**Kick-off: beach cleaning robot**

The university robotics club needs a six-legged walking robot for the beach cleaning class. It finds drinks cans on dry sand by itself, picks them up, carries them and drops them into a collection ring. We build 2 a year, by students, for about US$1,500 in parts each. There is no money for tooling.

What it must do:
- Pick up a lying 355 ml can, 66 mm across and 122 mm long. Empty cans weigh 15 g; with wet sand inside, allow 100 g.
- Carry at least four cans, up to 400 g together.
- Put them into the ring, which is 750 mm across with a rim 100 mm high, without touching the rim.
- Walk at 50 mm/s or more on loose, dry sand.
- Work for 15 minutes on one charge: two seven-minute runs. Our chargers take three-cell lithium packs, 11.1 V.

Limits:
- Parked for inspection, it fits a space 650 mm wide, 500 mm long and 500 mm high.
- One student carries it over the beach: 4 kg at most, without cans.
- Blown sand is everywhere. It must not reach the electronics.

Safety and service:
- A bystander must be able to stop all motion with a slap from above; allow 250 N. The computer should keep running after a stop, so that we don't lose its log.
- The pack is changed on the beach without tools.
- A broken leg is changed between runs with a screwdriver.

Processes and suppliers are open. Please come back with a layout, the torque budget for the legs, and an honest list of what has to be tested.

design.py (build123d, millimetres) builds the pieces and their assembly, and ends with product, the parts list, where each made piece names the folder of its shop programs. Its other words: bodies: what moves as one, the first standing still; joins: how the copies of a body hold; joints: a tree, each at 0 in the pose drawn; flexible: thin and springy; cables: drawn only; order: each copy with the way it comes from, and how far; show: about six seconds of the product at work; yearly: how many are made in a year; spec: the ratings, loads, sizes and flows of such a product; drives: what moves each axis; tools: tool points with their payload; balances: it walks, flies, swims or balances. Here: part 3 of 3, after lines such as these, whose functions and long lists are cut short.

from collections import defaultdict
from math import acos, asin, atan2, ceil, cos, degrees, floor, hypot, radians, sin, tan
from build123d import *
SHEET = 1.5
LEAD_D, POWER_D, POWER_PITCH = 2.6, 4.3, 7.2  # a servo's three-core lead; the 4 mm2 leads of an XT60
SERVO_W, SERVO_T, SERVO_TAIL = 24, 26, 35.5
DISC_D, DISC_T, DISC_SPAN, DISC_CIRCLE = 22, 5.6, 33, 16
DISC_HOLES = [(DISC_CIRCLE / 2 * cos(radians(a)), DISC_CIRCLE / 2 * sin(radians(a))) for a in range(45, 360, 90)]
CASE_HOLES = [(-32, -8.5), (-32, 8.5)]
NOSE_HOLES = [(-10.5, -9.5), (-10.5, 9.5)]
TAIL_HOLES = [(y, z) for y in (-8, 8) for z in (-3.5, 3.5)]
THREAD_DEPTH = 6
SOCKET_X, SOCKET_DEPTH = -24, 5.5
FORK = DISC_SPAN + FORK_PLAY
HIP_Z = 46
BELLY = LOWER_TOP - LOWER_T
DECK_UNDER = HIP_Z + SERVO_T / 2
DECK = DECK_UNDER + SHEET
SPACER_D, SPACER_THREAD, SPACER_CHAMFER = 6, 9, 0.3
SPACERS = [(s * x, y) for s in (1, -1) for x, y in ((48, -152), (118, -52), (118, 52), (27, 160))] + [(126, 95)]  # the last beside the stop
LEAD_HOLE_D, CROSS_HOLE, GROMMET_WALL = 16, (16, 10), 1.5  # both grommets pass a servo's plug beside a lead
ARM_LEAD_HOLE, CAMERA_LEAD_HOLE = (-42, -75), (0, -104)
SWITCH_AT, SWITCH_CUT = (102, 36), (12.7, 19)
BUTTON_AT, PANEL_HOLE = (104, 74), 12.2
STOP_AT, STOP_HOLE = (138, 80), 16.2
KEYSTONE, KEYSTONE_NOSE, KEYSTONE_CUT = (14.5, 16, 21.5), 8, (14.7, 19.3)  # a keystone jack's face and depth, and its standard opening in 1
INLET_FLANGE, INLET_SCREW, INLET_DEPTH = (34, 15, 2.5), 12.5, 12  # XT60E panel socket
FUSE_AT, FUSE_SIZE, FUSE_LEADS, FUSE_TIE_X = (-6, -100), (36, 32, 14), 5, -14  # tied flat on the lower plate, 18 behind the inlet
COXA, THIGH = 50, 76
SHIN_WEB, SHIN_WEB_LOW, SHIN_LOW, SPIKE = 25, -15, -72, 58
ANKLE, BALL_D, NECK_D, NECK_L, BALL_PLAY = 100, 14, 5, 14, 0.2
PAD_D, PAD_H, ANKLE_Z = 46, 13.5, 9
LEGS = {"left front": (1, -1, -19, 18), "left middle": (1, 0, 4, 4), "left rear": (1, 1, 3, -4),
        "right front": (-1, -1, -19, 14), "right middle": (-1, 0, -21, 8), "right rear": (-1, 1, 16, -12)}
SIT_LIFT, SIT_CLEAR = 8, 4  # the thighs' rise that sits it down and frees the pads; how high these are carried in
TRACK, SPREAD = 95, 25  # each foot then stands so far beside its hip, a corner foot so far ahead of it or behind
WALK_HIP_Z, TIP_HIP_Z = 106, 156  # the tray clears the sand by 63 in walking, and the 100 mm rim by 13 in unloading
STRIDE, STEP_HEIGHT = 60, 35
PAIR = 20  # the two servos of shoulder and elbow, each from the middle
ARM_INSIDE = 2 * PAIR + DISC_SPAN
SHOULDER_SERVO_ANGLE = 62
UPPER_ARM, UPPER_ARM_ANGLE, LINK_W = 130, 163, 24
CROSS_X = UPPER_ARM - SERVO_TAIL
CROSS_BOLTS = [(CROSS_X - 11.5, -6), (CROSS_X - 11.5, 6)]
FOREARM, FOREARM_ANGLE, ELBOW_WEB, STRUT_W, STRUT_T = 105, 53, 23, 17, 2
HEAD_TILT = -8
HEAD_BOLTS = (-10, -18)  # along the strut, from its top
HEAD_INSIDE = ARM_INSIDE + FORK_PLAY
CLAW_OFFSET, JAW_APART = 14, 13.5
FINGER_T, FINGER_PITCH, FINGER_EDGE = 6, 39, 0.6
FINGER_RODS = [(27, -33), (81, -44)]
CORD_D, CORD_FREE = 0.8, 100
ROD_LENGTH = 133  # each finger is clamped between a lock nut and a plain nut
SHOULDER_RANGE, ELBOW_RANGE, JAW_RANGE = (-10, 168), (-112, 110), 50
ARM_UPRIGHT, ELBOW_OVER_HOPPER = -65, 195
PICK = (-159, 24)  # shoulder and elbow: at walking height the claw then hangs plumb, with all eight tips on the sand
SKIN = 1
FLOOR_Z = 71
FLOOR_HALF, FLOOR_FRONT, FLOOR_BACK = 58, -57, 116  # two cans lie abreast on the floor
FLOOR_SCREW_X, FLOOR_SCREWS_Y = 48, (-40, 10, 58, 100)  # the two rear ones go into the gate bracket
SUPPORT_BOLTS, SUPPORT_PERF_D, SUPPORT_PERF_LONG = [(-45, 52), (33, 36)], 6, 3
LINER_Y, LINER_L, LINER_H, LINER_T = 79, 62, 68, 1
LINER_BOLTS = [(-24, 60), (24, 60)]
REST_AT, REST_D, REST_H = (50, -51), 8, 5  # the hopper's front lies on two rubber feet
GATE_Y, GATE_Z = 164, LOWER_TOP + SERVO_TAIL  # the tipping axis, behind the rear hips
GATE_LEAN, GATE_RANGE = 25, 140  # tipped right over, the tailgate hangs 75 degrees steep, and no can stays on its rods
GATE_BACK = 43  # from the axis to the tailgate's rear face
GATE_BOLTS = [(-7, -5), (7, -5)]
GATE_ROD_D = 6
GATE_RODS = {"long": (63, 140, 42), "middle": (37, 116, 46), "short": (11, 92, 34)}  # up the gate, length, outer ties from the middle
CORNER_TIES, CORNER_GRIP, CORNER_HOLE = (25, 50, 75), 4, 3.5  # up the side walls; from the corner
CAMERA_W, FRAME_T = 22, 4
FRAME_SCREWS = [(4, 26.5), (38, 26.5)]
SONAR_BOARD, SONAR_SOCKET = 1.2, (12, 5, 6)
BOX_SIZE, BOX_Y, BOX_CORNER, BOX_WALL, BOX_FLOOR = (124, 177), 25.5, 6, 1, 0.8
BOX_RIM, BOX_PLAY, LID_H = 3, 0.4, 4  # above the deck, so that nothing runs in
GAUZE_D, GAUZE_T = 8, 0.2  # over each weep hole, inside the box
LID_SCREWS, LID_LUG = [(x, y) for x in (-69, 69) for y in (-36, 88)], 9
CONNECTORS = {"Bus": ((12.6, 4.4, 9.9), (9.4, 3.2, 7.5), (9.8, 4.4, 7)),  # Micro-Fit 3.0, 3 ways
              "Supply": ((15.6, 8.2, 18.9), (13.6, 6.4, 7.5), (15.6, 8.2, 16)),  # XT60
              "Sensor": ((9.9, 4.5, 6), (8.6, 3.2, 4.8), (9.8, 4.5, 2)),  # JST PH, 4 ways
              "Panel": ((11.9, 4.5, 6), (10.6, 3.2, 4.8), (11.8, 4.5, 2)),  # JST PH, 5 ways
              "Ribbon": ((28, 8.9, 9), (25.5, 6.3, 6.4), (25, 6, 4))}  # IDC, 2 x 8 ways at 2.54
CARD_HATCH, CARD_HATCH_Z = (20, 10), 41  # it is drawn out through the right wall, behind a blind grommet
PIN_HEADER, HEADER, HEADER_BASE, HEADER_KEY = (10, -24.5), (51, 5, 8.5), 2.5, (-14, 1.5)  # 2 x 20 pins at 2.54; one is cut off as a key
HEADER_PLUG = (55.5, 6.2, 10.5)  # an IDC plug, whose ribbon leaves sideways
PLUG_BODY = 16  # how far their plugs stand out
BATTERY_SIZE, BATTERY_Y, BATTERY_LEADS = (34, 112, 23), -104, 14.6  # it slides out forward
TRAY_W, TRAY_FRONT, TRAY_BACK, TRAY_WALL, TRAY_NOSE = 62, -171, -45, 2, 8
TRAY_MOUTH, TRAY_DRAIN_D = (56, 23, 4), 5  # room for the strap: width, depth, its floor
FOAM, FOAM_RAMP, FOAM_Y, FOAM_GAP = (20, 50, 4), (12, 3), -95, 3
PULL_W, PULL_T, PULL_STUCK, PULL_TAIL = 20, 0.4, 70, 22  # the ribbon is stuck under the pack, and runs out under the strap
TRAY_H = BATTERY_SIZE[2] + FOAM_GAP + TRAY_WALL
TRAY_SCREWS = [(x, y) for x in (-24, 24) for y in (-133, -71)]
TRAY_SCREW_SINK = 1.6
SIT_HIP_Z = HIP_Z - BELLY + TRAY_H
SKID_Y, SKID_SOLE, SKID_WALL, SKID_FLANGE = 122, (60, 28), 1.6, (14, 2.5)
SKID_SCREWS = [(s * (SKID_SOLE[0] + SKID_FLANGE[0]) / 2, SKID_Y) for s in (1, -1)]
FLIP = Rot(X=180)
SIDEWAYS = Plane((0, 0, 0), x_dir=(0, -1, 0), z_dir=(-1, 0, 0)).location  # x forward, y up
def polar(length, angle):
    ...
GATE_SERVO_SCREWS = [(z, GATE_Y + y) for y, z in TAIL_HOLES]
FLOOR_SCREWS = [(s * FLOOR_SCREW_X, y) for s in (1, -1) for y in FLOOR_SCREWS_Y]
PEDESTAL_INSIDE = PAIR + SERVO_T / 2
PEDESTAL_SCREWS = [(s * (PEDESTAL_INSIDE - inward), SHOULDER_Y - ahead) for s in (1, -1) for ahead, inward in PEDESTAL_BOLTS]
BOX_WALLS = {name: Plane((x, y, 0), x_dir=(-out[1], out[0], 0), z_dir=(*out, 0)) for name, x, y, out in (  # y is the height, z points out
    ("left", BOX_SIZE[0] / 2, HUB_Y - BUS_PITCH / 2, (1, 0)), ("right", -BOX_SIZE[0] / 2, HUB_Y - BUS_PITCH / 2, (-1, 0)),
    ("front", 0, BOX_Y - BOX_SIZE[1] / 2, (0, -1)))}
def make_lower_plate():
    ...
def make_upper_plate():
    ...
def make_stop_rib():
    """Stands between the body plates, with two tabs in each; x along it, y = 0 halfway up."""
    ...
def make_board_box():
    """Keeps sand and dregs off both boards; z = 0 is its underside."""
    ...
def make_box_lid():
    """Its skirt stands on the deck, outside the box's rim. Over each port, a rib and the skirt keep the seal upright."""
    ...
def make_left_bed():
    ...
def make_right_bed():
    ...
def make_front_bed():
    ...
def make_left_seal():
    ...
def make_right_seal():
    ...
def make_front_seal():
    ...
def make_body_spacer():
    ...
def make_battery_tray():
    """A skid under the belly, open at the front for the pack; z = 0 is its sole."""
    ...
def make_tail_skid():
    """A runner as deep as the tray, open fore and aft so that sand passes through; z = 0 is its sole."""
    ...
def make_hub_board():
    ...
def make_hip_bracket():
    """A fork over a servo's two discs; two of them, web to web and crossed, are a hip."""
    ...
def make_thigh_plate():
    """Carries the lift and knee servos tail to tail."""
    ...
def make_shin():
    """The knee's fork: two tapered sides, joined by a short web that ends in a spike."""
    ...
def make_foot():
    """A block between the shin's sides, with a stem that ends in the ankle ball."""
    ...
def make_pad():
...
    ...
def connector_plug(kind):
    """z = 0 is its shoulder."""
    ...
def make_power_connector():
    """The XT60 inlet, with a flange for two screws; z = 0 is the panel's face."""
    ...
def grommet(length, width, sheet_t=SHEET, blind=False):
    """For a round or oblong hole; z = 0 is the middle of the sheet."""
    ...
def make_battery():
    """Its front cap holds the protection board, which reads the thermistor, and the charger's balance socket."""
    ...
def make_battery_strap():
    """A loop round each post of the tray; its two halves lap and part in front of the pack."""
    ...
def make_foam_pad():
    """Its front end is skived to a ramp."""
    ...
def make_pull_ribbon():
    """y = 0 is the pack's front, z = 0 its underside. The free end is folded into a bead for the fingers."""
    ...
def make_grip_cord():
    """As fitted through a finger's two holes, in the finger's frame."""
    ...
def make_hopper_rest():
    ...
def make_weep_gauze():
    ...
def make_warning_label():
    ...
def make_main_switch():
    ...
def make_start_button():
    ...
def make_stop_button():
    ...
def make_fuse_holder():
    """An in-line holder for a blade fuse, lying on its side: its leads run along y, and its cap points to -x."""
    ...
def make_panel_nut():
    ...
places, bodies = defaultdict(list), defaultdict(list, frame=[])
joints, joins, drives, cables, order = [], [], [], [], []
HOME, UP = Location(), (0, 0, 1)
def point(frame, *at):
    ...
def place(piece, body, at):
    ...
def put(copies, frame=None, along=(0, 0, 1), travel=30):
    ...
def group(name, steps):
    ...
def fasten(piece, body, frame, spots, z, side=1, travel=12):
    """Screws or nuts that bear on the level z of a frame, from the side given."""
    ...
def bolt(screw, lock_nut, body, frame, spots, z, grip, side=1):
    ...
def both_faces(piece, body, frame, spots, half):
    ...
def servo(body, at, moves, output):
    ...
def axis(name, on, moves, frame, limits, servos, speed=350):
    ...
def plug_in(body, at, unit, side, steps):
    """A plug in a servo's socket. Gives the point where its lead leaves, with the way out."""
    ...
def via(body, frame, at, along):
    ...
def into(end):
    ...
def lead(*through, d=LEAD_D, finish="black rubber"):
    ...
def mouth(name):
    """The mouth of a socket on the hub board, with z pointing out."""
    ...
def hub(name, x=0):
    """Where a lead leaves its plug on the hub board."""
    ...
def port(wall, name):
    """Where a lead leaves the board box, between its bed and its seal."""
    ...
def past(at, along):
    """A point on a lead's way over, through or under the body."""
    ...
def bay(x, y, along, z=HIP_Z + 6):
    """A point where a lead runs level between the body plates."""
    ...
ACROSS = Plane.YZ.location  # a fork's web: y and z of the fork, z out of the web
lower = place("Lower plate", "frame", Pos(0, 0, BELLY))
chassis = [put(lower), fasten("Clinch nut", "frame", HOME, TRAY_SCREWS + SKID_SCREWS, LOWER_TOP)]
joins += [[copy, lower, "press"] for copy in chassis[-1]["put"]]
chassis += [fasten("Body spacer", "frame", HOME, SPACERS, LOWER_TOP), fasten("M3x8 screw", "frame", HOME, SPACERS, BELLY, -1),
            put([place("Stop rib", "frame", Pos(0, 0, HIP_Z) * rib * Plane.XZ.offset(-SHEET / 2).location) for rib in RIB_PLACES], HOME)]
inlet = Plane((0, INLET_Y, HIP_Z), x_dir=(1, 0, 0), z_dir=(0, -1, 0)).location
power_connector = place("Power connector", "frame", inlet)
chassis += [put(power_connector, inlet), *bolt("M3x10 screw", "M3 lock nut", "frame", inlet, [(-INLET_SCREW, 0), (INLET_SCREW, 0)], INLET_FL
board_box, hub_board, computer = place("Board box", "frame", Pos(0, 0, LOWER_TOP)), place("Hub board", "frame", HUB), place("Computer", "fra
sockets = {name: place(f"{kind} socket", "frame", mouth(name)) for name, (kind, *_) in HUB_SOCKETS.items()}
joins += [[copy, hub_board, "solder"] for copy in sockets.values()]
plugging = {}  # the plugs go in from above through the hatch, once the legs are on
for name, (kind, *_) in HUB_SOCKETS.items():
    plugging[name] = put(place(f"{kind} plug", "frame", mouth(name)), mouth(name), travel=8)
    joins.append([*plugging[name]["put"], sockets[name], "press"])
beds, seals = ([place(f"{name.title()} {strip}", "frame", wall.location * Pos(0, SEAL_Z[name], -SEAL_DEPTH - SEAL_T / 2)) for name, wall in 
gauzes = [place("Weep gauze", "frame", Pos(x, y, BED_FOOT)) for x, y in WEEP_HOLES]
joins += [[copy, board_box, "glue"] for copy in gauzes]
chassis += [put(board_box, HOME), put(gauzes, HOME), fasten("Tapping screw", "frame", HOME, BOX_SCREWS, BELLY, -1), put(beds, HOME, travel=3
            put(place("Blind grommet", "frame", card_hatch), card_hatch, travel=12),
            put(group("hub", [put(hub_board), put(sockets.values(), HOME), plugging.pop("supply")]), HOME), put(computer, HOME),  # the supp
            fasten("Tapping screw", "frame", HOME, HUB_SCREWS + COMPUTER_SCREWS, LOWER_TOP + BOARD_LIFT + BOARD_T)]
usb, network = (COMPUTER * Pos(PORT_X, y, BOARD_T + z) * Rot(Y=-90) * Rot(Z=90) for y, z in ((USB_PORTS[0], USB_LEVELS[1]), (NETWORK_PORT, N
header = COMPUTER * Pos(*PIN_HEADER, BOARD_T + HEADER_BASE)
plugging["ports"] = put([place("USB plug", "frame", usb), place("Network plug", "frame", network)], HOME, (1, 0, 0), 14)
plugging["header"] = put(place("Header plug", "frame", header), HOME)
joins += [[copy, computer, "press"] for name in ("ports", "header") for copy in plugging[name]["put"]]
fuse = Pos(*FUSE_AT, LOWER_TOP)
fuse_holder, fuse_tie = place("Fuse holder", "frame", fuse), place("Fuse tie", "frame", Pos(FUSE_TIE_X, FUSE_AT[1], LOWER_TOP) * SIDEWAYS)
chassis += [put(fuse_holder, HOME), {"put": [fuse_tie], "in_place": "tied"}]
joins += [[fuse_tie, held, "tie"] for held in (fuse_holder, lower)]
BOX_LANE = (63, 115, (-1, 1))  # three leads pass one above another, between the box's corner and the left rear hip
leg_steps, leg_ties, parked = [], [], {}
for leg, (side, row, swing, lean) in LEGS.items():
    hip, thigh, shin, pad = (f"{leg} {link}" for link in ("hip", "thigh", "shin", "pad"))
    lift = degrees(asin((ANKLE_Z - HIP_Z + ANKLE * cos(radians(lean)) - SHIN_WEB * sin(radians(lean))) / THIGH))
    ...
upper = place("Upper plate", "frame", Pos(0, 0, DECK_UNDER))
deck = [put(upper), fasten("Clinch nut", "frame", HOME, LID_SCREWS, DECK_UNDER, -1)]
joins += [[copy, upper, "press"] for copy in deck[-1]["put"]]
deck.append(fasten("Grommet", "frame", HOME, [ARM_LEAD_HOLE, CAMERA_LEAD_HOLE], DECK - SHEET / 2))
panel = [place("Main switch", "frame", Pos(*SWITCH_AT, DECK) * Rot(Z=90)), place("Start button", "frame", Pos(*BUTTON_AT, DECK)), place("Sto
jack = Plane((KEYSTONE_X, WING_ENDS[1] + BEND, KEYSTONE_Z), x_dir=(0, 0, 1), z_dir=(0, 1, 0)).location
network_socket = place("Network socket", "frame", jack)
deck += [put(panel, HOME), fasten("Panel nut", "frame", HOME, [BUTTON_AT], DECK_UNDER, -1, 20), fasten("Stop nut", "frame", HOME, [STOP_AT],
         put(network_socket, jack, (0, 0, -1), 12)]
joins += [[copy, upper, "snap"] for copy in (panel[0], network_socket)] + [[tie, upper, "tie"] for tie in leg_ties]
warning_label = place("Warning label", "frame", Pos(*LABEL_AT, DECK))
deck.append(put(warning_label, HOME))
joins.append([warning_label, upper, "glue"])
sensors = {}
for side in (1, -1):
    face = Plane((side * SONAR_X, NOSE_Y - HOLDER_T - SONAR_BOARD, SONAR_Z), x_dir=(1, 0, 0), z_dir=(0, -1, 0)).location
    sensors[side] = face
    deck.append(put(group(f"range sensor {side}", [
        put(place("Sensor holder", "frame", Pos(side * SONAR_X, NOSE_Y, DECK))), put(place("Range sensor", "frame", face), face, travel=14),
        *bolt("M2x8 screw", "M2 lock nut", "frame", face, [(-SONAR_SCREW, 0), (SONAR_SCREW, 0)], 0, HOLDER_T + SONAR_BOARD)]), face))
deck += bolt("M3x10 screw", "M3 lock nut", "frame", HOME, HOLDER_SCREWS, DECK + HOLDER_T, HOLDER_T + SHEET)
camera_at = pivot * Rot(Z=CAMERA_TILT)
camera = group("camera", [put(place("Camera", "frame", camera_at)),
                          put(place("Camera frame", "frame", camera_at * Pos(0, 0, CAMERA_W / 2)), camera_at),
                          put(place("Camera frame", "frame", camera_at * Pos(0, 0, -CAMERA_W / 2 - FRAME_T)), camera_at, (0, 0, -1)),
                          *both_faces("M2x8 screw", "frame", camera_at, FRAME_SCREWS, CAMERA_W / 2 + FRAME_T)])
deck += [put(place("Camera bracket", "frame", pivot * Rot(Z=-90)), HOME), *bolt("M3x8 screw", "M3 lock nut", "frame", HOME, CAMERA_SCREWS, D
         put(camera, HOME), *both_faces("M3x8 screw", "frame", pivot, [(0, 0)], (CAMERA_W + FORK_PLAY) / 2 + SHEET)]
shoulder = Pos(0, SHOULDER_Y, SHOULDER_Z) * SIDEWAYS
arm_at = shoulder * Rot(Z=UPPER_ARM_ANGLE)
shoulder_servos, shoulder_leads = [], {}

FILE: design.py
for s, name in ((1, "right"), (-1, "left")):
    at = shoulder * Pos(0, 0, s * PAIR) * Rot(Z=SHOULDER_SERVO_ANGLE)
    unit = servo("frame", at, "upper arm", arm_at * Pos(0, 0, s * PAIR))
    shoulder_servos.append(unit)
    steps = [put(place(f"Pedestal {name}", "frame", shoulder * Pos(0, 0, s * PEDESTAL_INSIDE))), put(unit, at, (0, 0, -s)),
             fasten("M2x6 screw", "frame", at, CASE_HOLES + NOSE_HOLES, s * (SERVO_T / 2 + SHEET), s)]
    shoulder_leads[s] = plug_in("frame", at, unit, 1, steps)
    deck.append(put(group(f"{name} shoulder", steps), HOME))
deck += bolt("M3x8 screw", "M3 lock nut", "frame", HOME, PEDESTAL_SCREWS, DECK_UNDER, 2 * SHEET, -1)
axis("shoulder", "frame", "upper arm", arm_at, [v - UPPER_ARM_ANGLE for v in SHOULDER_RANGE], shoulder_servos, 90)

chassis += [put(group("deck", deck), HOME), fasten("M3x8 screw", "frame", HOME, SPACERS, DECK)]  # left slack until the legs are in

foam, tray = place("Foam pad", "frame", Pos(0, FOAM_Y, BELLY)), place("Battery tray", "frame", Pos(0, 0, BELLY - TRAY_H))
joins.append([foam, lower, "glue"])
chassis += [put(foam, HOME, (0, 0, -1)), put(tray, HOME, (0, 0, -1)), fasten("Tray screw", "frame", HOME, TRAY_SCREWS, BELLY - TRAY_H + TRAY_SCREW_SINK + 0.04, -1, 32),
            put(place("Tail skid", "frame", Pos(0, SKID_Y, BELLY - TRAY_H)), HOME, (0, 0, -1)), fasten("M3x6 screw", "frame", HOME, SKID_SCREWS, BELLY - SKID_FLANGE[1], -1),
            *leg_steps, {"put": leg_ties, "in_place": "tied"}, *plugging.values(), put(seals, HOME)]
lid = place("Box lid", "frame", Pos(0, 0, DECK))
chassis += [put(lid, HOME), fasten("M3x8 screw", "frame", HOME, LID_SCREWS, DECK + LID_H),
            put([place("Hopper rest", "frame", Pos(s * REST_AT[0], REST_AT[1], DECK + LID_H) * FLIP) for s in (1, -1)], HOME)]
joins += [[copy, lid, "glue"] for copy in chassis[-1]["put"]]

# ---------------------------------------------------------------- hopper: its fork goes on the servo first, and the hopper is screwed to it from inside
bed = Pos(0, 0, FLOOR_Z)
gate_at, panel_at = bed * GATE, bed * PANEL.location
gate_servo_at = Pos(0, GATE_Y, GATE_Z) * SIDEWAYS * Rot(Z=90)
gate_servo = servo("frame", gate_servo_at, "hopper", gate_at)
axis("hopper", "frame", "hopper", gate_at, (0, GATE_RANGE), [gate_servo], 90)
joints[-1]["after"] = {"shoulder": ARM_UPRIGHT}  # it tips only with the arm out of the way
front_screws, rear_screws = ([p for p in FLOOR_SCREWS if p[1] in rows] for rows in (FLOOR_SCREWS_Y[:2], FLOOR_SCREWS_Y[2:]))
steps = []
for piece, frame, spots in (("Gate bracket", bed, rear_screws), ("Gate cheek", panel_at, GATE_BOLTS)):
    side, nuts = place(piece, "hopper", gate_at), fasten("Clinch nut", "hopper", frame, spots, -2 * SHEET, -1)
    joins += [[copy, side, "press"] for copy in nuts["put"]]
    steps.append(put(group(piece.lower(), [put(side), nuts]), gate_at, (-1, 0, 0)))
steps += [put(gate_servo, gate_at, (-1, 0, 0)), *both_faces("M2x6 screw", "hopper", gate_at, DISC_HOLES, FORK / 2 + SHEET)]
gate_lead = plug_in("frame", gate_servo_at, gate_servo, -1, steps)
chassis += [put(group("hopper drive", steps), HOME, travel=50), fasten("M2x6 screw", "frame", HOME, GATE_SERVO_SCREWS, BELLY, -1)]

tailgate = place("Tailgate", "hopper", panel_at)
steps = [put(tailgate)]
for size, (up, length, x) in GATE_RODS.items():
    at = gate_at * Pos(GATE_BACK + SKIN + GATE_ROD_D / 2, up, 0)
    rod = place(f"{size.title()} gate rod", "hopper", at)
    ties = [place("Cable tie", "hopper", at * Pos(0, 0, k * x)) for k in (-1, 0, 1)]
    steps += [put(rod, panel_at), {"put": ties, "in_place": "tied"}]
    joins += [[tie, held, "tie"] for tie in ties for held in (rod, tailgate)]
gate = group("tailgate", steps)

hopper = place("Hopper", "hopper", bed)
steps = [put(hopper)]
for s, name in ((1, "left"), (-1, "right")):
    wall = bed * Rot(Z=90 - 90 * s) * WALL.location
    support, nuts = place(f"Hopper support {name}", "hopper", bed), fasten("Clinch nut", "hopper", bed, [p for p in front_screws if s * p[0] > 0], -SHEET, -1)
    joins += [[copy, support, "press"] for copy in nuts["put"]]
    steps += [put(group(f"{name} support", [put(support), nuts]), HOME, (s, 0, -1)),
              *bolt("M3x8 screw", "M3 lock nut", "hopper", wall, [(s * x, y) for x, y in SUPPORT_BOLTS], -SKIN, SHEET + SKIN, -1),  # nuts outside, clear of the cans
              put(place("Wall liner", "hopper", bed * Pos(0, LINER_Y, 0) * Rot(Z=90 - 90 * s)), HOME),
              *bolt("M3x8 screw", "M3 lock nut", "hopper", wall, [(s * (LINER_Y + x), y) for x, y in LINER_BOLTS], -SKIN - LINER_T, LINER_T + SKIN, -1)]
ties = [place("Corner tie", "hopper", bed * corner(up, s).location) for s in (1, -1) for up in CORNER_TIES]
joins += [[tie, held, "tie"] for tie in ties for held in (hopper, tailgate)]
steps += [fasten("M3x6 screw", "hopper", bed, front_screws, SKIN), put(gate, panel_at, (0, 0, -1)), {"put": ties, "in_place": "tied"}]
chassis += [put(group("hopper", steps), HOME), fasten("M3x8 screw", "hopper", bed, rear_screws, SKIN + LINER_T), fasten("M3x8 screw", "hopper", panel_at, GATE_BOLTS, SKIN)]

# ---------------------------------------------------------------- upper arm, forearm and jaws
elbow = arm_at * Pos(UPPER_ARM, 0, 0)
forearm_at = elbow * Rot(Z=FOREARM_ANGLE - UPPER_ARM_ANGLE)
head_at = forearm_at * Pos(FOREARM, 0, 0) * Rot(Z=HEAD_TILT)
steps, elbow_servos, elbow_leads = [put(place("Cross bracket", "upper arm", arm_at))], [], {}
steps.append(fasten("Small grommet", "upper arm", arm_at * ACROSS, [(0, 0)], CROSS_X - SHEET / 2))
for s in (1, -1):
    at = elbow * Pos(0, 0, s * PAIR)
    unit = servo("upper arm", at, "forearm", forearm_at * Pos(0, 0, s * PAIR))
    elbow_servos.append(unit)
    steps += [put(unit, at, (1, 0, 0)), fasten("M2x6 screw", "upper arm", at * ACROSS, TAIL_HOLES, -SERVO_TAIL - SHEET, -1)]
    elbow_leads[s] = [plug_in("upper arm", at, unit, face, steps) for face in (1, -1)]
for s in (1, -1):
    steps += [put(place("Arm link", "upper arm", arm_at * Pos(0, 0, s * (ARM_INSIDE + SHEET) / 2 - SHEET / 2)), arm_at, (0, 0, s)),
              *bolt("M3x8 screw", "M3 lock nut", "upper arm", arm_at, CROSS_BOLTS, s * (ARM_INSIDE / 2 + SHEET), 2 * SHEET, s)]
upper_arm = group("upper arm", steps)
axis("elbow", "upper arm", "forearm", forearm_at, [v - FOREARM_ANGLE + UPPER_ARM_ANGLE for v in ELBOW_RANGE], elbow_servos, 180)
joints[-1]["after"] = {"shoulder": ARM_UPRIGHT}  # the claw swings over the hopper only with the arm raised

head, jaw_steps, jaw_leads = [put(place("Head plate", "forearm", head_at))], [], {}
for s, jaw in ((1, "right jaw"), (-1, "left jaw")):
    at = head_at * Plane((SERVO_TAIL, CLAW_OFFSET, s * JAW_APART), x_dir=(1, 0, 0), z_dir=(0, s, 0)).location
    unit = servo("forearm", at, jaw, at)
    head += [put(unit, at, (1, 0, 0)), fasten("M2x6 screw", "forearm", at * ACROSS, TAIL_HOLES, -SERVO_TAIL - SHEET, -1)]
    jaw_leads[s] = plug_in("forearm", at, unit, -1, head)
    axis(jaw, "forearm", jaw, at, (-JAW_RANGE, 0), [unit])
    inner, outer = (FINGER_PITCH - FINGER_T) / 2, (3 * FINGER_PITCH - FINGER_T) / 2
    comb = [put(place("Inner finger", jaw, at * Pos(0, 0, -inner - FINGER_T))), fasten("Tie rod", jaw, at, FINGER_RODS, ROD_LENGTH / 2, 1, ROD_LENGTH),
            fasten("M3 nut", jaw, at, FINGER_RODS, -inner, 1, 90), fasten("M3 lock nut", jaw, at, FINGER_RODS, -inner - FINGER_T, -1, 50),
            put([place("M3 nut", jaw, at * Pos(x, y, inner) * FLIP) for x, y in FINGER_RODS], at, travel=55),
            put(place("Inner finger", jaw, at * Pos(0, 0, inner)), at, travel=55), fasten("M3 lock nut", jaw, at, FINGER_RODS, inner + FINGER_T, 1, 50)]
    jaw_steps += [put(group(jaw, comb), at, (1, -1, 0), 40), *both_faces("M2x10 screw", jaw, at, DISC_HOLES, inner + FINGER_T)]
    for end in (1, -1):
        jaw_steps += [put([place("M3 nut", jaw, at * Pos(x, y, end * outer) * Rot(X=90 + 90 * end)) for x, y in FINGER_RODS], at, (0, 0, end), 15),
                      put(place("Outer finger", jaw, at * Pos(0, 0, end * (outer + FINGER_T / 2) - FINGER_T / 2)), at, (0, 0, end), 15),
                      fasten("M3 lock nut", jaw, at, FINGER_RODS, end * (outer + FINGER_T), end, 6)]
    fingers = [copy for copy in bodies[jaw] if "finger" in copy]
    cords = [place("Grip cord", jaw, places[piece][int(number) - 1]) for piece, number in (copy.split("-") for copy in fingers)]
    jaw_steps.append({"put": cords, "in_place": "tied"})
    joins += [[cord, copy, "tie"] for cord, copy in zip(cords, fingers)]
head += jaw_steps
for s in (1, -1):
    head += [put(place("Strut", "forearm", forearm_at * Pos(0, 0, s * (HEAD_INSIDE / 2 + SHEET + STRUT_T / 2) - STRUT_T / 2)), forearm_at, (0, 0, s)),
             *bolt("M3x8 screw", "M3 lock nut", "forearm", forearm_at, [(FOREARM + x, 0) for x in HEAD_BOLTS], s * (HEAD_INSIDE / 2 + SHEET + STRUT_T), SHEET + STRUT_T, s)]
claw = group("claw", head)
chassis += [put(upper_arm, arm_at, (1, -0.6, 0), 40), *both_faces("M2x6 screw", "upper arm", arm_at, DISC_HOLES, ARM_INSIDE / 2 + SHEET),
            put(place("Elbow fork", "forearm", forearm_at), forearm_at, (1, 0, 0)), put(claw, forearm_at, (1, 0, 0), 40),
            *both_faces("M2x8 screw", "forearm", forearm_at, DISC_HOLES, HEAD_INSIDE / 2 + SHEET + STRUT_T)]

# ---------------------------------------------------------------- the pack is changed from the front, without tools: pull the plug, open the strap, draw the ribbon
pack_at = Pos(0, BATTERY_Y, BELLY - TRAY_H + TRAY_WALL)
battery, strap = place("Battery", "frame", pack_at), place("Battery strap", "frame", Pos(0, 0, BELLY - TRAY_H + TRAY_MOUTH[2]))
pack_plug_at = inlet * Pos(0, 0, INLET_FLANGE[2])
pack_plug, test_plug = place("Supply plug", "frame", pack_plug_at), place("Network plug", "frame", jack * Pos(0, 0, KEYSTONE_NOSE))
ribbon = place("Pull ribbon", "frame", pack_at * Pos(0, -BATTERY_SIZE[1] / 2))
pack = group("pack", [put(battery), put(ribbon, HOME, (0, 0, -1))])
joins += [[ribbon, battery, "glue"], [strap, tray, "tie"], [pack_plug, power_connector, "press"], [test_plug, network_socket, "press"]]
order += [*chassis, put(pack, HOME, (0, -1, 0), 125), {"put": [strap], "in_place": "tied"}, put(pack_plug, inlet), put(test_plug, jack)]

# ---------------------------------------------------------------- leads of the arm
ARM_HOLE_X, ARM_HOLE_Y = ARM_LEAD_HOLE
forks = {1: past((-45, -71, 76), (-0.2, 0.2, 1)), -1: past((-26, -70, 85), (1, 0, 0.7))}  # where each chain parts: one branch for the shoulder, one for elbow and jaw
lead(hub("arm right"), port("front", "arm right"), past((-30, -77, 47), (-1, -0.1, 0.5)), past((ARM_HOLE_X - 1, ARM_HOLE_Y + 2, DECK), (-0.3, 0.2, 1)), forks[1],
     past((-48, -68, 98), UP), past((-41, -73, 134), (0.3, -0.4, 1)), past((-23, -93, 155), (0.3, -1, 0.1)), into(shoulder_leads[1]))

lead(hub("arm left"), port("front", "arm left"), past((4, -77, 50), (-1, -0.2, 0.2)), past((-26, -82, 51), (-1, 0, 0.1)), past((ARM_HOLE_X + 3, ARM_HOLE_Y - 2, DECK), (-0.2, 0.2, 1)), forks[-1],
     past((4, -80, 96), (1, -0.4, 0.3)), past((19, -86, 122), (0.1, 0, 1)), past((20, -88, 146), (0, -0.2, 1)), into(shoulder_leads[-1]))
for s in (1, -1):  # both chains pass the shoulder's axis between its two servos, where they need the least slack
    side = s * 1.7
    lead(forks[s], past((-30, -79, 99), (1, -0.6, 0.2)) if s > 0 else past((0, -88, 90), (0.7, -1, 0.1)), via("frame", shoulder, (-16, -68, s * 13), (1, 0, 0)),
         via("frame", shoulder, (6, -54, s * 9), (0, 1, -s * 0.3)), via("frame", shoulder, (-3, -32, side), (-0.2, 1, 0)), via("frame", shoulder, (-4, -12, side), (0, 1, 0)),
         via("upper arm", arm_at, (24, 3, side), (1, 0.1, 0)), via("upper arm", arm_at, (62, 12, side), (1, 0, 0)),
         via("upper arm", arm_at, (CROSS_X, 0, side), (1, -0.1, 0)), via("upper arm", elbow, (SOCKET_X + 1, -14, s * 2), (0, -1, 0)),
         via("upper arm", elbow, (SOCKET_X, -25, s * 11), (0, 0, s)), into(elbow_leads[s][1]))
lead(elbow_leads[1][0], via("upper arm", elbow, (-20, 35, 35), (0.3, 0, 1)), via("upper arm", elbow, (-10, 14, 52), (0, -1, 0)),
     via("forearm", forearm_at, (45, -14, 44), (1, 0, 0)), via("forearm", forearm_at, (88, 0, 47), (1, 0.5, 0.1)),
     via("forearm", head_at, (SERVO_TAIL + SOCKET_X - 2, CLAW_OFFSET, 41), (0.6, 0.1, -1)), into(jaw_leads[1]))
lead(elbow_leads[-1][0], via("upper arm", elbow, (-22, 28, -6), (0.1, 0, 1)), via("upper arm", HOME, (-34, -10, 172), (-1, 0.6, -0.1)),
     via("upper arm", HOME, (-66, 22, 206), (-0.1, 0.1, 1)), via("forearm", HOME, (-48, 5, 238), (0.8, -0.8, 0.3)),
     via("forearm", forearm_at, (55, 6, 32), (1, -0.1, 0)), via("forearm", head_at, (-14, 18, 20), (0.4, 0.6, -1)),
     via("forearm", head_at, (0, 32, -14), (0.4, 0.2, -1)), via("forearm", head_at, (10, 24, -38), (0.2, -1, 0)), into(jaw_leads[-1]))

# ---------------------------------------------------------------- leads of the body
lead(hub("hopper"), port("left", "hopper"), bay(73, 47, (0, 1), 38), bay(72, 98, (-0.2, 1), 38), bay(*BOX_LANE, 39), bay(36, 127, (-1, 0.1), 40), bay(11, 133, (-1, 0.4), 43), into(gate_lead))
for side, name in ((1, "left sensor"), (-1, "right sensor")):
    lead(via("frame", sensors[side], (0, 0, -SONAR_SOCKET[2]), (0, 0, -1)), bay(side * 38, -158, (-side * 0.4, 1), 48), bay(side * 42, -116, (side * 0.2, 1), 42),
         into(port("front", name)), past((side * 34, -30, 52), (-side * 0.3, 1, 0.3)), bay(5 + side * 10, 30, (-side * 0.3, 1), 56), into(hub(name)), d=2)
lead(via("frame", camera_at, (-9, 10, 0), (-1, 0, 0)), past((-4, -138, 86), (0, 1, -0.6)), past((*CAMERA_LEAD_HOLE, DECK), (0.3, 1, -0.9)), bay(19, -87, (1, 0.9), 50),
     into(port("front", "camera")), bay(33, -34, (0.25, 1), 57), bay(40, -10, (0.25, 1), 58), bay(50, 70, (0.1, 1), 58), bay(57, 92, (0, 1), 54), into(via("frame", usb, (0, 0, PLUG_BODY), UP)), d=3)
lead(via("frame", mouth("computer"), (0, CONNECTORS["Ribbon"][2][1] / 2, 2), (0, 1, 0)), bay(-31, 74, (-0.5, 1), 57),
     via("frame", header, (HEADER[0] / 2 - 10, HEADER_PLUG[1] / 2, HEADER_PLUG[2] - 2), (0, -1, 0)), d=1, finish="grey rubber")  # 16-way ribbon
lead(via("frame", network, (0, 0, PLUG_BODY), UP), port("left", "network"), bay(76, 82, (0, 1), 46), bay(*BOX_LANE, 46), bay(28, 130, (-1, 0.1), 51), bay(-24, 138, (-1, 0.3), 51),
     via("frame", jack, (0, 0, -KEYSTONE[2]), UP), d=4, finish="grey rubber")
split_at = bay(72, 47, (1, 0), 44.5)  # the panel's lead parts for the switch and the two buttons
lead(hub("panel"), bay(36, 47, (1, 0), 59), port("left", "panel"), split_at, d=3.5)
lead(split_at, bay(92, 56, (1, 1), 44), past((BUTTON_AT[0] - 2, BUTTON_AT[1] - 1, DECK - 15), (0.2, 1, 0)), d=2)
lead(split_at, bay(106, 59, (1, 0.4), 41), bay(126, 66, (1, 0.6), 42), past((STOP_AT[0] - 2, STOP_AT[1] - 1, DECK - 17), (0.2, 1, 0)), d=2)
for s in (1, -1):
    lead(split_at, bay(91, 49 + s, (1, 0.1), 45), past((SWITCH_AT[0] + 1.2 * s, SWITCH_AT[1] + 3.9, DECK - 15), (0, -1, 0)), d=1.6, finish="red rubber")

# Power leads, 4 mm2
for s, colour in ((-1, "red"), (1, "black")):
    x, bulge = s * POWER_PITCH / 2, (HIP_Z - pack_at.position.Z - BATTERY_LEADS) / 2
    plug_end = via("frame", pack_plug_at, (x, 0, CONNECTORS["Supply"][2][2]), UP)
    lead(via("frame", pack_at, (x, -BATTERY_SIZE[1] / 2, BATTERY_LEADS), (0, -1, 0)), past((x, plug_end[1][1], HIP_Z - 2 * bulge), (0, -1, 0)),
         past((x, plug_end[1][1] - bulge, HIP_Z - bulge), UP), into(plug_end), d=POWER_D, finish=f"{colour} rubber")
plus, minus = (via("frame", inlet, (s * POWER_PITCH / 2, 0, -INLET_DEPTH), (0, 0, -1)) for s in (-1, 1))
fuse_in, fuse_out = (via("frame", fuse, (0, s * FUSE_SIZE[1] / 2, FUSE_SIZE[2] / 2), (0, 1, 0)) for s in (-1, 1))
lead(plus, fuse_in, d=POWER_D, finish="red rubber")
lead(fuse_out, into(port("front", "plus")), into(hub("supply", -POWER_PITCH / 2)), d=POWER_D, finish="red rubber")
lead(minus, into(port("front", "minus")), into(hub("supply", POWER_PITCH / 2)), d=POWER_D)

loose_end = Plane((-208, 378, 4.5), x_dir=(1, 0, 0), z_dir=(0, -1, 0)).location
order.append(put(place("Network plug", "frame", loose_end), HOME))
lead(via("frame", jack, (0, 0, KEYSTONE_NOSE + PLUG_BODY), UP), past((-48, 255, 24), (-0.3, 1, -0.7)),
     *[past((x, y, 2), (*along, 0)) for x, y, along in ((-90, 300, (-1, 0.1)), (-170, 290, (-1, 0)), (-206, 325, (-0.2, 1)))],
     into(via("frame", loose_end, (0, 0, PLUG_BODY), UP)), d=4, finish="white rubber")


# ================================================================ the assembly
def copies(piece, shape):
    return [at * shape for at in places[piece]]


if __name__ == "__main__":
    assembly = Compound(children=[
        *copies("Lower plate", make_lower_plate()),  # Lower plate
        *copies("Upper plate", make_upper_plate()),  # Upper plate
        *copies("Body spacer", make_body_spacer()),  # Body spacer
        *copies("Stop rib", make_stop_rib()),  # Stop rib
        *copies("Battery tray", make_battery_tray()),  # Battery tray
        *copies("Tail skid", make_tail_skid()),  # Tail skid
        *copies("Hub board", make_hub_board()),  # Hub board
        *copies("Board box", make_board_box()),  # Board box
        *copies("Box lid", make_box_lid()),  # Box lid
        *copies("Left bed", make_left_bed()),  # Left bed
        *copies("Right bed", make_right_bed()),  # Right bed
        *copies("Front bed", make_front_bed()),  # Front bed
        *copies("Left seal", make_left_seal()),  # Left seal
        *copies("Right seal", make_right_seal()),  # Right seal
        *copies("Front seal", make_front_seal()),  # Front seal
        *copies("Hip bracket", make_hip_bracket()),  # Hip bracket
        *copies("Thigh plate", make_thigh_plate()),  # Thigh plate
        *copies("Shin", make_shin()),  # Shin
        *copies("Foot", make_foot()),  # Foot
        *copies("Pad", make_pad()),  # Pad
        *copies("Pad cap", make_pad_cap()),  # Pad cap
        *copies("Pedestal right", make_pedestal_right()),  # Pedestal right
        *copies("Pedestal left", make_pedestal_left()),  # Pedestal left
        *copies("Arm link", make_arm_link()),  # Arm link
        *copies("Cross bracket", make_cross_bracket()),  # Cross bracket
        *copies("Elbow fork", make_elbow_fork()),  # Elbow fork
        *copies("Strut", make_strut()),  # Strut
        *copies("Head plate", make_head_plate()),  # Head plate
        *copies("Inner finger", make_inner_finger()),  # Inner finger
        *copies("Outer finger", make_outer_finger()),  # Outer finger
        *copies("Hopper", make_hopper()),  # Hopper
        *copies("Hopper support left", make_hopper_support_left()),  # Hopper support left
        *copies("Hopper support right", make_hopper_support_right()),  # Hopper support right
        *copies("Wall liner", make_wall_liner()),  # Wall liner
        *copies("Tailgate", make_tailgate()),  # Tailgate
        *copies("Gate bracket", make_gate_bracket()),  # Gate bracket
        *copies("Gate cheek", make_gate_cheek()),  # Gate cheek
        *copies("Long gate rod", make_long_gate_rod()),  # Long gate rod
        *copies("Middle gate rod", make_middle_gate_rod()),  # Middle gate rod
        *copies("Short gate rod", make_short_gate_rod()),  # Short gate rod
        *copies("Camera bracket", make_camera_bracket()),  # Camera bracket
        *copies("Camera frame", make_camera_frame()),  # Camera frame
        *copies("Sensor holder", make_sensor_holder()),  # Sensor holder
        *copies("Servo case", make_servo_case()),  # Servo case
        *copies("Servo output", make_servo_output()),  # Servo output
        *copies("Servo lamp", make_servo_lamp()),  # Servo lamp
        *copies("Servo plug", make_servo_plug()),  # Servo plug
        *copies("Camera", make_camera()),  # Camera
        *copies("Range sensor", make_range_sensor()),  # Range sensor
        *copies("Computer", make_computer()),  # Computer
        *copies("USB plug", make_usb_plug()),  # USB plug
        *copies("Network plug", make_network_plug()),  # Network plug
        *copies("Network socket", make_network_socket()),  # Network socket
        *copies("Header plug", make_header_plug()),  # Header plug
        *copies("Bus socket", connector_socket("Bus")),  # Bus socket
        *copies("Bus plug", connector_plug("Bus")),  # Bus plug
        *copies("Supply socket", connector_socket("Supply")),  # Supply socket
        *copies("Supply plug", connector_plug("Supply")),  # Supply plug
        *copies("Sensor socket", connector_socket("Sensor")),  # Sensor socket
        *copies("Sensor plug", connector_plug("Sensor")),  # Sensor plug
        *copies("Panel socket", connector_socket("Panel")),  # Panel socket
        *copies("Panel plug", connector_plug("Panel")),  # Panel plug
        *copies("Ribbon socket", connector_socket("Ribbon")),  # Ribbon socket
        *copies("Ribbon plug", connector_plug("Ribbon")),  # Ribbon plug
        *copies("Grommet", grommet(LEAD_HOLE_D, LEAD_HOLE_D)),  # Grommet
        *copies("Small grommet", grommet(*CROSS_HOLE)),  # Small grommet
        *copies("Blind grommet", grommet(*CARD_HATCH, BOX_WALL, blind=True)),  # Blind grommet
        *copies("Grip cord", make_grip_cord()),  # Grip cord
        *copies("Battery", make_battery()),  # Battery
        *copies("Pull ribbon", make_pull_ribbon()),  # Pull ribbon
        *copies("Battery strap", make_battery_strap()),  # Battery strap
        *copies("Power connector", make_power_connector()),  # Power connector
        *copies("Foam pad", make_foam_pad()),  # Foam pad
        *copies("Hopper rest", make_hopper_rest()),  # Hopper rest
        *copies("Weep gauze", make_weep_gauze()),  # Weep gauze
        *copies("Warning label", make_warning_label()),  # Warning label
        *copies("Main switch", make_main_switch()),  # Main switch
        *copies("Start button", make_start_button()),  # Start button
        *copies("Stop button", make_stop_button()),  # Stop button
        *copies("Fuse holder", make_fuse_holder()),  # Fuse holder
        *copies("Tie rod", make_tie_rod()),  # Tie rod
        *copies("Cable tie", round_tie(GATE_ROD_D, SKIN)),  # Cable tie
        *copies("Lead tie", round_tie(LEAD_D, SHEET)),  # Lead tie
        *copies("Corner tie", cornered_tie(corner_loop())),  # Corner tie
        *copies("Fuse tie", make_fuse_tie()),  # Fuse tie
        *copies("Clinch nut", make_clinch_nut()),  # Clinch nut
        *copies("Panel nut", make_panel_nut()),  # Panel nut
        *copies("Stop nut", nut(16, 19, 3)),  # Stop nut
        *copies("M2x6 screw", pan_screw(2, 6, 4, 1.6)),  # M2x6 screw
        *copies("M2x8 screw", pan_screw(2, 8, 4, 1.6)),  # M2x8 screw
        *copies("M2x10 screw", pan_screw(2, 10, 4, 1.6)),  # M2x10 screw
        *copies("M3x6 screw", pan_screw(3, 6, 5.6, 2.4)),  # M3x6 screw
        *copies("M3x8 screw", pan_screw(3, 8, 5.6, 2.4)),  # M3x8 screw
        *copies("M3x10 screw", pan_screw(3, 10, 5.6, 2.4)),  # M3x10 screw
        *copies("Tapping screw", pan_screw(2.2, 6.5, 4.2, 1.8)),  # Tapping screw
        *copies("Tray screw", make_tray_screw()),  # Tray screw
        *copies("M2 lock nut", nut(2, 4, 1.6, 0.6)),  # M2 lock nut
        *copies("M3 lock nut", nut(3, 5.5, 2.4, 1.6)),  # M3 lock nut
        *copies("M3 nut", nut(3, 5.5, 2.4)),  # M3 nut
    ])


def made(folder, material, finish):
    return {"folder": folder, "material": material, "finish": finish}


def sheet(folder):
    return made(folder, "aluminium 5052-H32", "aluminium")


def tapped(d, pitch, start, end):
    return {"male": False, "d": d, "pitch": pitch, "from": list(start), "to": list(end)}


SERVO = "bus servo 11.1 V 1.8 N m, 250:1 spur gears, with potentiometer and status lamp"
CASE_THREADS = [tapped(2, 0.4, (x, y, s * SERVO_T / 2), (x, y, s * (SERVO_T / 2 - THREAD_DEPTH))) for x, y in CASE_HOLES + NOSE_HOLES for s in (1, -1)]
CASE_THREADS += [tapped(2, 0.4, (-SERVO_TAIL, y, z), (THREAD_DEPTH - SERVO_TAIL, y, z)) for y, z in TAIL_HOLES]
DISC_THREADS = [tapped(2, 0.4, (x, y, s * DISC_SPAN / 2), (x, y, s * (DISC_SPAN / 2 - DISC_T))) for x, y in DISC_HOLES for s in (1, -1)]
CAMERA_THREADS = [tapped(3, 0.5, (0, 0, s * CAMERA_W / 2), (0, 0, s * (CAMERA_W / 2 - 8))) for s in (1, -1)]
CAMERA_THREADS += [tapped(2, 0.4, (x, y, CAMERA_W / 2), (x, y, -CAMERA_W / 2)) for x, y in FRAME_SCREWS]
SPACER_THREADS = [tapped(3, 0.5, (0, 0, 0), (0, 0, SPACER_THREAD)), tapped(3, 0.5, (0, 0, SERVO_T), (0, 0, SERVO_T - SPACER_THREAD))]
TRIPODS = (("left front", "right middle", "left rear"), ("right front", "left middle", "right rear"))


def stance(hip_z, ahead=0, raised=()):
    """The legs' joints with the feet drawn in. The first tripod stands so far ahead, the second as far back; raised tripods are off the sand."""
    move, shank = {}, hypot(SHIN_WEB, ANKLE)
    for k, tripod in enumerate(TRIPODS):
        for leg in tripod:
            (side, row, *_), (swing0, lift0, lean0) = LEGS[leg], parked[leg]
            back = row * SPREAD + ahead * (2 * k - 1)
            reach, drop = hypot(TRACK, back) - COXA, hip_z - ANKLE_Z - STEP_HEIGHT * (k in raised)
            span = hypot(reach, drop)
            lift = degrees(acos((THIGH ** 2 + span ** 2 - shank ** 2) / (2 * THIGH * span)) - atan2(drop, reach))
            knee = polar(THIGH, lift)
            lean = degrees(atan2(reach - knee[0], drop + knee[1]) - atan2(SHIN_WEB, ANKLE))
            angles = {"swing": side * (degrees(atan2(back, TRACK)) - swing0), "lift": lift - lift0, "knee": lean - lift - lean0 + lift0, "ankle.turn": lean0 - lean}
            move.update({f"{leg} {joint}": round(angle, 1) for joint, angle in angles.items()})
    return move


def jaws(angle):
    return {"left jaw": -angle, "right jaw": -angle}


product = {
    "name": "Six-legged beach cleaning robot",
    "yearly": 2,
    "balances": True,
    "pieces": {
        "Lower plate": sheet("lower_plate"),
        "Upper plate": sheet("upper_plate"),
        "Body spacer": {**made("body_spacer", "aluminium 6061-T6", "aluminium"), "threads": SPACER_THREADS},
        "Stop rib": sheet("stop_rib"),
        "Battery tray": made("battery_tray", "PETG", "#23234d plastic"),
        "Tail skid": made("tail_skid", "PETG", "#23234d plastic"),
        "Hub board": made("hub_board", "FR4", "green plastic"),
        "Board box": made("board_box", "PETG", "#2b2b2b plastic"),
        "Box lid": made("box_lid", "PETG", "#b9bcc0 plastic"),
        **{f"{wall.title()} {strip}": made(f"{wall}_{strip}", "foam", "black foam") for strip in ("bed", "seal") for wall in BOX_WALLS},
        "Hip bracket": sheet("hip_bracket"),
        "Thigh plate": sheet("thigh_plate"),
        "Shin": sheet("shin"),
        "Foot": made("foot", "PA12", "white plastic"),
        "Pad": made("pad", "PETG", "#2b2b2b plastic"),
        "Pad cap": made("pad_cap", "PETG", "#2b2b2b plastic"),
        "Pedestal right": sheet("pedestal_right"),
        "Pedestal left": sheet("pedestal_left"),
        "Arm link": sheet("arm_link"),
        "Cross bracket": sheet("cross_bracket"),
        "Elbow fork": sheet("elbow_fork"),
        "Strut": sheet("strut"),
        "Head plate": sheet("head_plate"),
        "Inner finger": made("inner_finger", "PETG", "#efecdc plastic"),
        "Outer finger": made("outer_finger", "PETG", "#efecdc plastic"),
        "Hopper": made("hopper", "PP", "#e6e8ec plastic"),
        "Hopper support left": sheet("hopper_support_left"),
        "Hopper support right": sheet("hopper_support_right"),
        "Wall liner": sheet("wall_liner"),
        "Tailgate": made("tailgate", "PP", "#e6e8ec plastic"),
        "Gate bracket": sheet("gate_bracket"),
        "Gate cheek": sheet("gate_cheek"),
        "Long gate rod": made("long_gate_rod", "bamboo", "bamboo"),
        "Middle gate rod": made("middle_gate_rod", "bamboo", "bamboo"),
        "Short gate rod": made("short_gate_rod", "bamboo", "bamboo"),
        "Camera bracket": sheet("camera_bracket"),
        "Camera frame": made("camera_frame", "PETG", "white plastic"),
        "Sensor holder": made("sensor_holder", "PETG", "#d8d8d8 plastic"),
        "Servo case": {"bought": SERVO, "material": "PA6-GF30", "finish": "black plastic", "grams": 48, "threads": CASE_THREADS},
        "Servo output": {"bought": SERVO, "material": "aluminium 6061-T6", "finish": "aluminium", "grams": 6.8, "threads": DISC_THREADS},
        "Servo lamp": {"bought": SERVO, "material": "PC", "finish": "#e8501a plastic", "grams": 0.2},
        "Servo plug": {"bought": "the bus servo's keyed 3-pin plug, 2.5 mm pitch", "material": "PA6", "finish": "black plastic", "grams": 0.4},
        "Camera": {"bought": "USB camera 720p, 5 V 1 W", "material": "ABS", "finish": "black plastic", "grams": 35, "threads": CAMERA_THREADS},
        "Range sensor": {"bought": "ultrasonic range sensor 3.3 V 0.02 W", "finish": "#45484c plastic", "grams": 6},
        "Computer": {"bought": "single-board computer 85 x 56, 5 V 4 W, with its microSD card", "finish": "green plastic", "grams": 45},
        "USB plug": {"bought": "USB type A plug", "finish": "black plastic", "grams": 4},
        "Network plug": {"bought": "RJ45 plug with boot", "finish": "white plastic", "grams": 2},
        "Network socket": {"bought": "keystone RJ45 socket on a 0.25 m patch lead", "material": "ABS", "finish": "black plastic", "grams": 5},
        "Header plug": {"bought": "IDC plug 2 x 20 ways, 2.54 mm pitch, keyed", "material": "PBT-GF30", "finish": "black plastic", "grams": 3},
        **{f"{kind} {half}": {"bought": f"{name} {half}, {rating}", "material": "PA6", "finish": "black plastic", "grams": grams} for half in ("socket", "plug")
           for kind, name, rating, grams in (("Bus", "Micro-Fit 3.0 3-way", "5 A", 0.7), ("Supply", "XT60", "30 A lasting, 60 A peak", 3.5), ("Sensor", "JST PH 4-way", "2 A", 0.2),
                                             ("Panel", "JST PH 5-way", "2 A", 0.25), ("Ribbon", "IDC 2 x 8-way", "1 A a way", 1.5))},
        "Grommet": {"bought": "rubber grommet for a 16 mm hole", "material": "EPDM", "finish": "black rubber", "grams": 0.5},
        "Battery": {"bought": "lithium-polymer battery 3S 11.1 V 2.2 Ah 25C, with protection, thermistor and balance socket", "finish": "#23234d plastic", "grams": 200},
        "Battery strap": {"bought": "hook-and-loop strap 10 mm, in two looped halves", "material": "PA6", "finish": "black fabric", "grams": 0.5, "flexible": True},
        "Small grommet": {"bought": "oval rubber grommet for a 16 x 10 hole", "material": "EPDM", "finish": "black rubber", "grams": 0.4},
        "Blind grommet": {"bought": "oval blind rubber grommet for a 20 x 10 hole", "material": "EPDM", "finish": "black rubber", "grams": 0.7},
        "Grip cord": {"bought": f"latex cord {CORD_D} mm, knotted into a loop of {CORD_FREE} mm free length, fitted 50% stretched", "material": "rubber NR", "finish": "white rubber", "grams": 0.05},
        "Pull ribbon": {"bought": f"self-adhesive nylon ribbon {PULL_W} mm", "material": "PA6", "finish": "#23234d fabric", "grams": 0.6, "flexible": True},
        "Power connector": {"bought": "XT60E panel socket, 30 A lasting, 60 A peak", "material": "PA6", "finish": "black plastic", "grams": 6},
        "Foam pad": {"bought": "self-adhesive open-cell foam pad 50 x 20 x 4, 4 kPa at 25%, one end skived", "material": "polyurethane foam", "finish": "black foam", "grams": 0.2},
        "Hopper rest": {"bought": f"FOOT {REST_D}x{REST_H}"},
        "Weep gauze": {"bought": f"nylon gauze disc {GAUZE_D} mm with self-adhesive rim, 0.05 mm openings", "material": "PA6", "finish": "black fabric", "grams": 0.01},
        "Warning label": {"bought": "self-adhesive warning label 20 x 18, crushing of hands", "material": "PC", "finish": "#f2c200 plastic", "grams": 0.1},
        "Main switch": {"bought": "rocker switch 21 x 15, 20 A 14 V DC", "finish": "black plastic", "grams": 4},
        "Stop button": {"bought": "emergency stop button 16 mm, latching, normally closed, 24 V 1 A", "finish": "red plastic", "grams": 12,
                        "threads": [{"male": True, "d": 16, "pitch": 1, "from": [0, 0, 0], "to": [0, 0, -14]}]},
        "Start button": {"bought": "push button 12 mm, momentary, 24 V 1 A", "finish": "green plastic", "grams": 4,
                         "threads": [{"male": True, "d": 12, "pitch": 1, "from": [0, 0, 0], "to": [0, 0, -12]}]},
        "Fuse holder": {"bought": "in-line fuse holder for 4 mm2 leads, with 30 A blade fuse", "finish": "black plastic", "grams": 13},
        "Panel nut": {"bought": "panel nut M12 x 1", "material": "PA6", "finish": "black plastic", "grams": 0.5, "threads": [tapped(12, 1, (0, 0, 0), (0, 0, 2.5))]},
        "Tie rod": {"bought": f"ROD M3x{ROD_LENGTH} grade 8.8"},
        "Stop nut": {"bought": "panel nut M16 x 1", "material": "PA6", "finish": "black plastic", "grams": 0.6, "threads": [tapped(16, 1, (0, 0, 0), (0, 0, 3))]},
        **{f"{use} tie": {"bought": "cable tie 2.5 mm", "material": "PA6", "finish": "black plastic", "grams": 0.2, "flexible": True} for use in ("Cable", "Lead", "Corner", "Fuse")},
        "Clinch nut": {"bought": "CLINCH M3"},
        **{f"{size} screw": {"bought": f"ISO7045 {size} with nylon locking patch"} for size in ("M2x6", "M2x8", "M2x10", "M3x6", "M3x8")},
        "M3x10 screw": {"bought": "ISO7045 M3x10"},
        "Tapping screw": {"bought": "TAPPING 2.2x6.5"},
        "Tray screw": {"bought": "ISO10642 M3x30 with nylon locking patch"},

        "M2 lock nut": {"bought": "ISO10511 M2"},
        "M3 lock nut": {"bought": "ISO10511 M3"},
        "M3 nut": {"bought": "ISO4032 M3"},
    },
    "bodies": dict(bodies),
    "joins": joins,
    "joints": joints,
    # Rated is half of a servo's stall torque, for a run of seven minutes; speeds are without load, or the controller's limit.
    # It walks only with its feet drawn in, 45 to 60 from the lift axes. On a tripod a lift servo then holds 0.66 N m at most, and 0.76
    #   with 0.5 kg aboard; over a whole step its heat is that of 0.44 and 0.51 N m, a good quarter of stall. On six feet it holds 0.3.
    # The hopper asks 0.26 N m empty and 0.79 with four 100 g cans, for the second that it takes to rise.
    # Shoulder and elbow each have two servos on one axis, listed one by one: together 1.8 N m rated and 3.6 N m at stall
    "drives": drives,
    "tools": [{"on": "Inner finger-1", "at": point(head_at, SERVO_TAIL + 55, CLAW_OFFSET, 0), "payload_kg": 0.1},
              {"on": hopper, "at": point(bed, 0, (FLOOR_FRONT + FLOOR_BACK) / 2, SKIN), "payload_kg": 0.4}],
    # Rails. 11.1 V: pack (55 A), XT60 inlet, 30 A fuse, hub board, in 4 mm2 leads; 6 A walking, 39 A if all 25 servos stall at once.
    #   The fuse has the XT60s' lasting rating, and is slow enough to pass that peak.
    #   Drives, 11.1 V: two MOSFETs on the hub, held on through the main switch and the stop button's closed contact. Either one, or a
    #   broken wire, cuts every servo. After a stop the computer runs on, and the servos stay limp until the start button is pressed.
    #   5 V 3 A: a 2 A fuse, the main switch and the hub's step-down converter; feeds the computer, and through its USB port the camera.
    #   3.3 V 0.6 A: the hub's regulator; feeds the bus buffer, the voltage monitor and the two range sensors.
    # Servos. Each holds its own motor driver and potentiometer, has no brake, and draws 1.5 A at stall. Nine three-wire chains
    #   (ground, 11.1 V, data; 0.5 mm2) leave the hub: one a leg (swing, lift, knee), one a side of the arm (shoulder, elbow, jaw), and the hopper's.
    #   A chain draws 4.5 A if all its servos stall, and has a 5 A socket and a 5 A fuse of its own on the hub (the hopper's, 3 A).
    #   It is spliced ahead of its first servo, so that no 3 A servo plug feeds more than two.
    # Pack. Its own board reads its thermistor and each cell, and cuts off; it is charged out of the robot, through its balance socket.
    #   The hub measures pack and drive rail for the computer, which parks the robot at 10 V.
    # Inputs. Each range sensor has four wires to the hub, and the switch and both buttons share five. A 16-way ribbon carries these, the bus and 5 V
    #   to the computer's pin header. The camera has a USB lead, and the white test lead is in the network socket at the tail.
    "cables": cables,
    "order": order,
    "show": [
        {"move": {f"{leg} {joint}": s * SIT_LIFT for leg in LEGS for joint, s in (("lift", 1), ("ankle.turn", -1))}, "seconds": 0.2},
        {"move": stance(SIT_HIP_Z - SIT_CLEAR), "seconds": 0.3},
        {"move": stance(WALK_HIP_Z), "seconds": 0.4},
        {"move": stance(WALK_HIP_Z, 0, [0]), "seconds": 0.2},
        {"move": stance(WALK_HIP_Z, STRIDE / 2), "seconds": 0.2},
        {"move": stance(WALK_HIP_Z, 0, [1]), "seconds": 0.2},
        {"move": stance(WALK_HIP_Z, -STRIDE / 2), "seconds": 0.2},
        {"move": stance(WALK_HIP_Z, -STRIDE / 4, [0]), "seconds": 0.2},
        {"move": stance(WALK_HIP_Z), "seconds": 0.2},
        {"move": {"shoulder": PICK[0] + 25, "elbow": PICK[1], **jaws(45)}, "seconds": 1.5},
        {"move": {"shoulder": PICK[0]}, "seconds": 0.3},
        {"move": jaws(0), "seconds": 0.3},
        {"move": {"shoulder": ARM_UPRIGHT, "elbow": ELBOW_OVER_HOPPER}, "seconds": 1.1},
        {"move": jaws(40), "seconds": 0.3},
        {"move": {**stance(TIP_HIP_Z), "elbow": ELBOW_OVER_HOPPER / 2, **jaws(0)}, "seconds": 0.6},
        {"move": {"hopper": GATE_RANGE}, "seconds": 1.6},
        {"move": {"hopper": 0}, "seconds": 1.6},
        {"move": {**stance(SIT_HIP_Z), "shoulder": 0, "elbow": 0}, "seconds": 0.8},
    ],
    "spec": {"grams": 2900, "volts": 11.1, "watts": 66, "run_hours": 0.25},
}
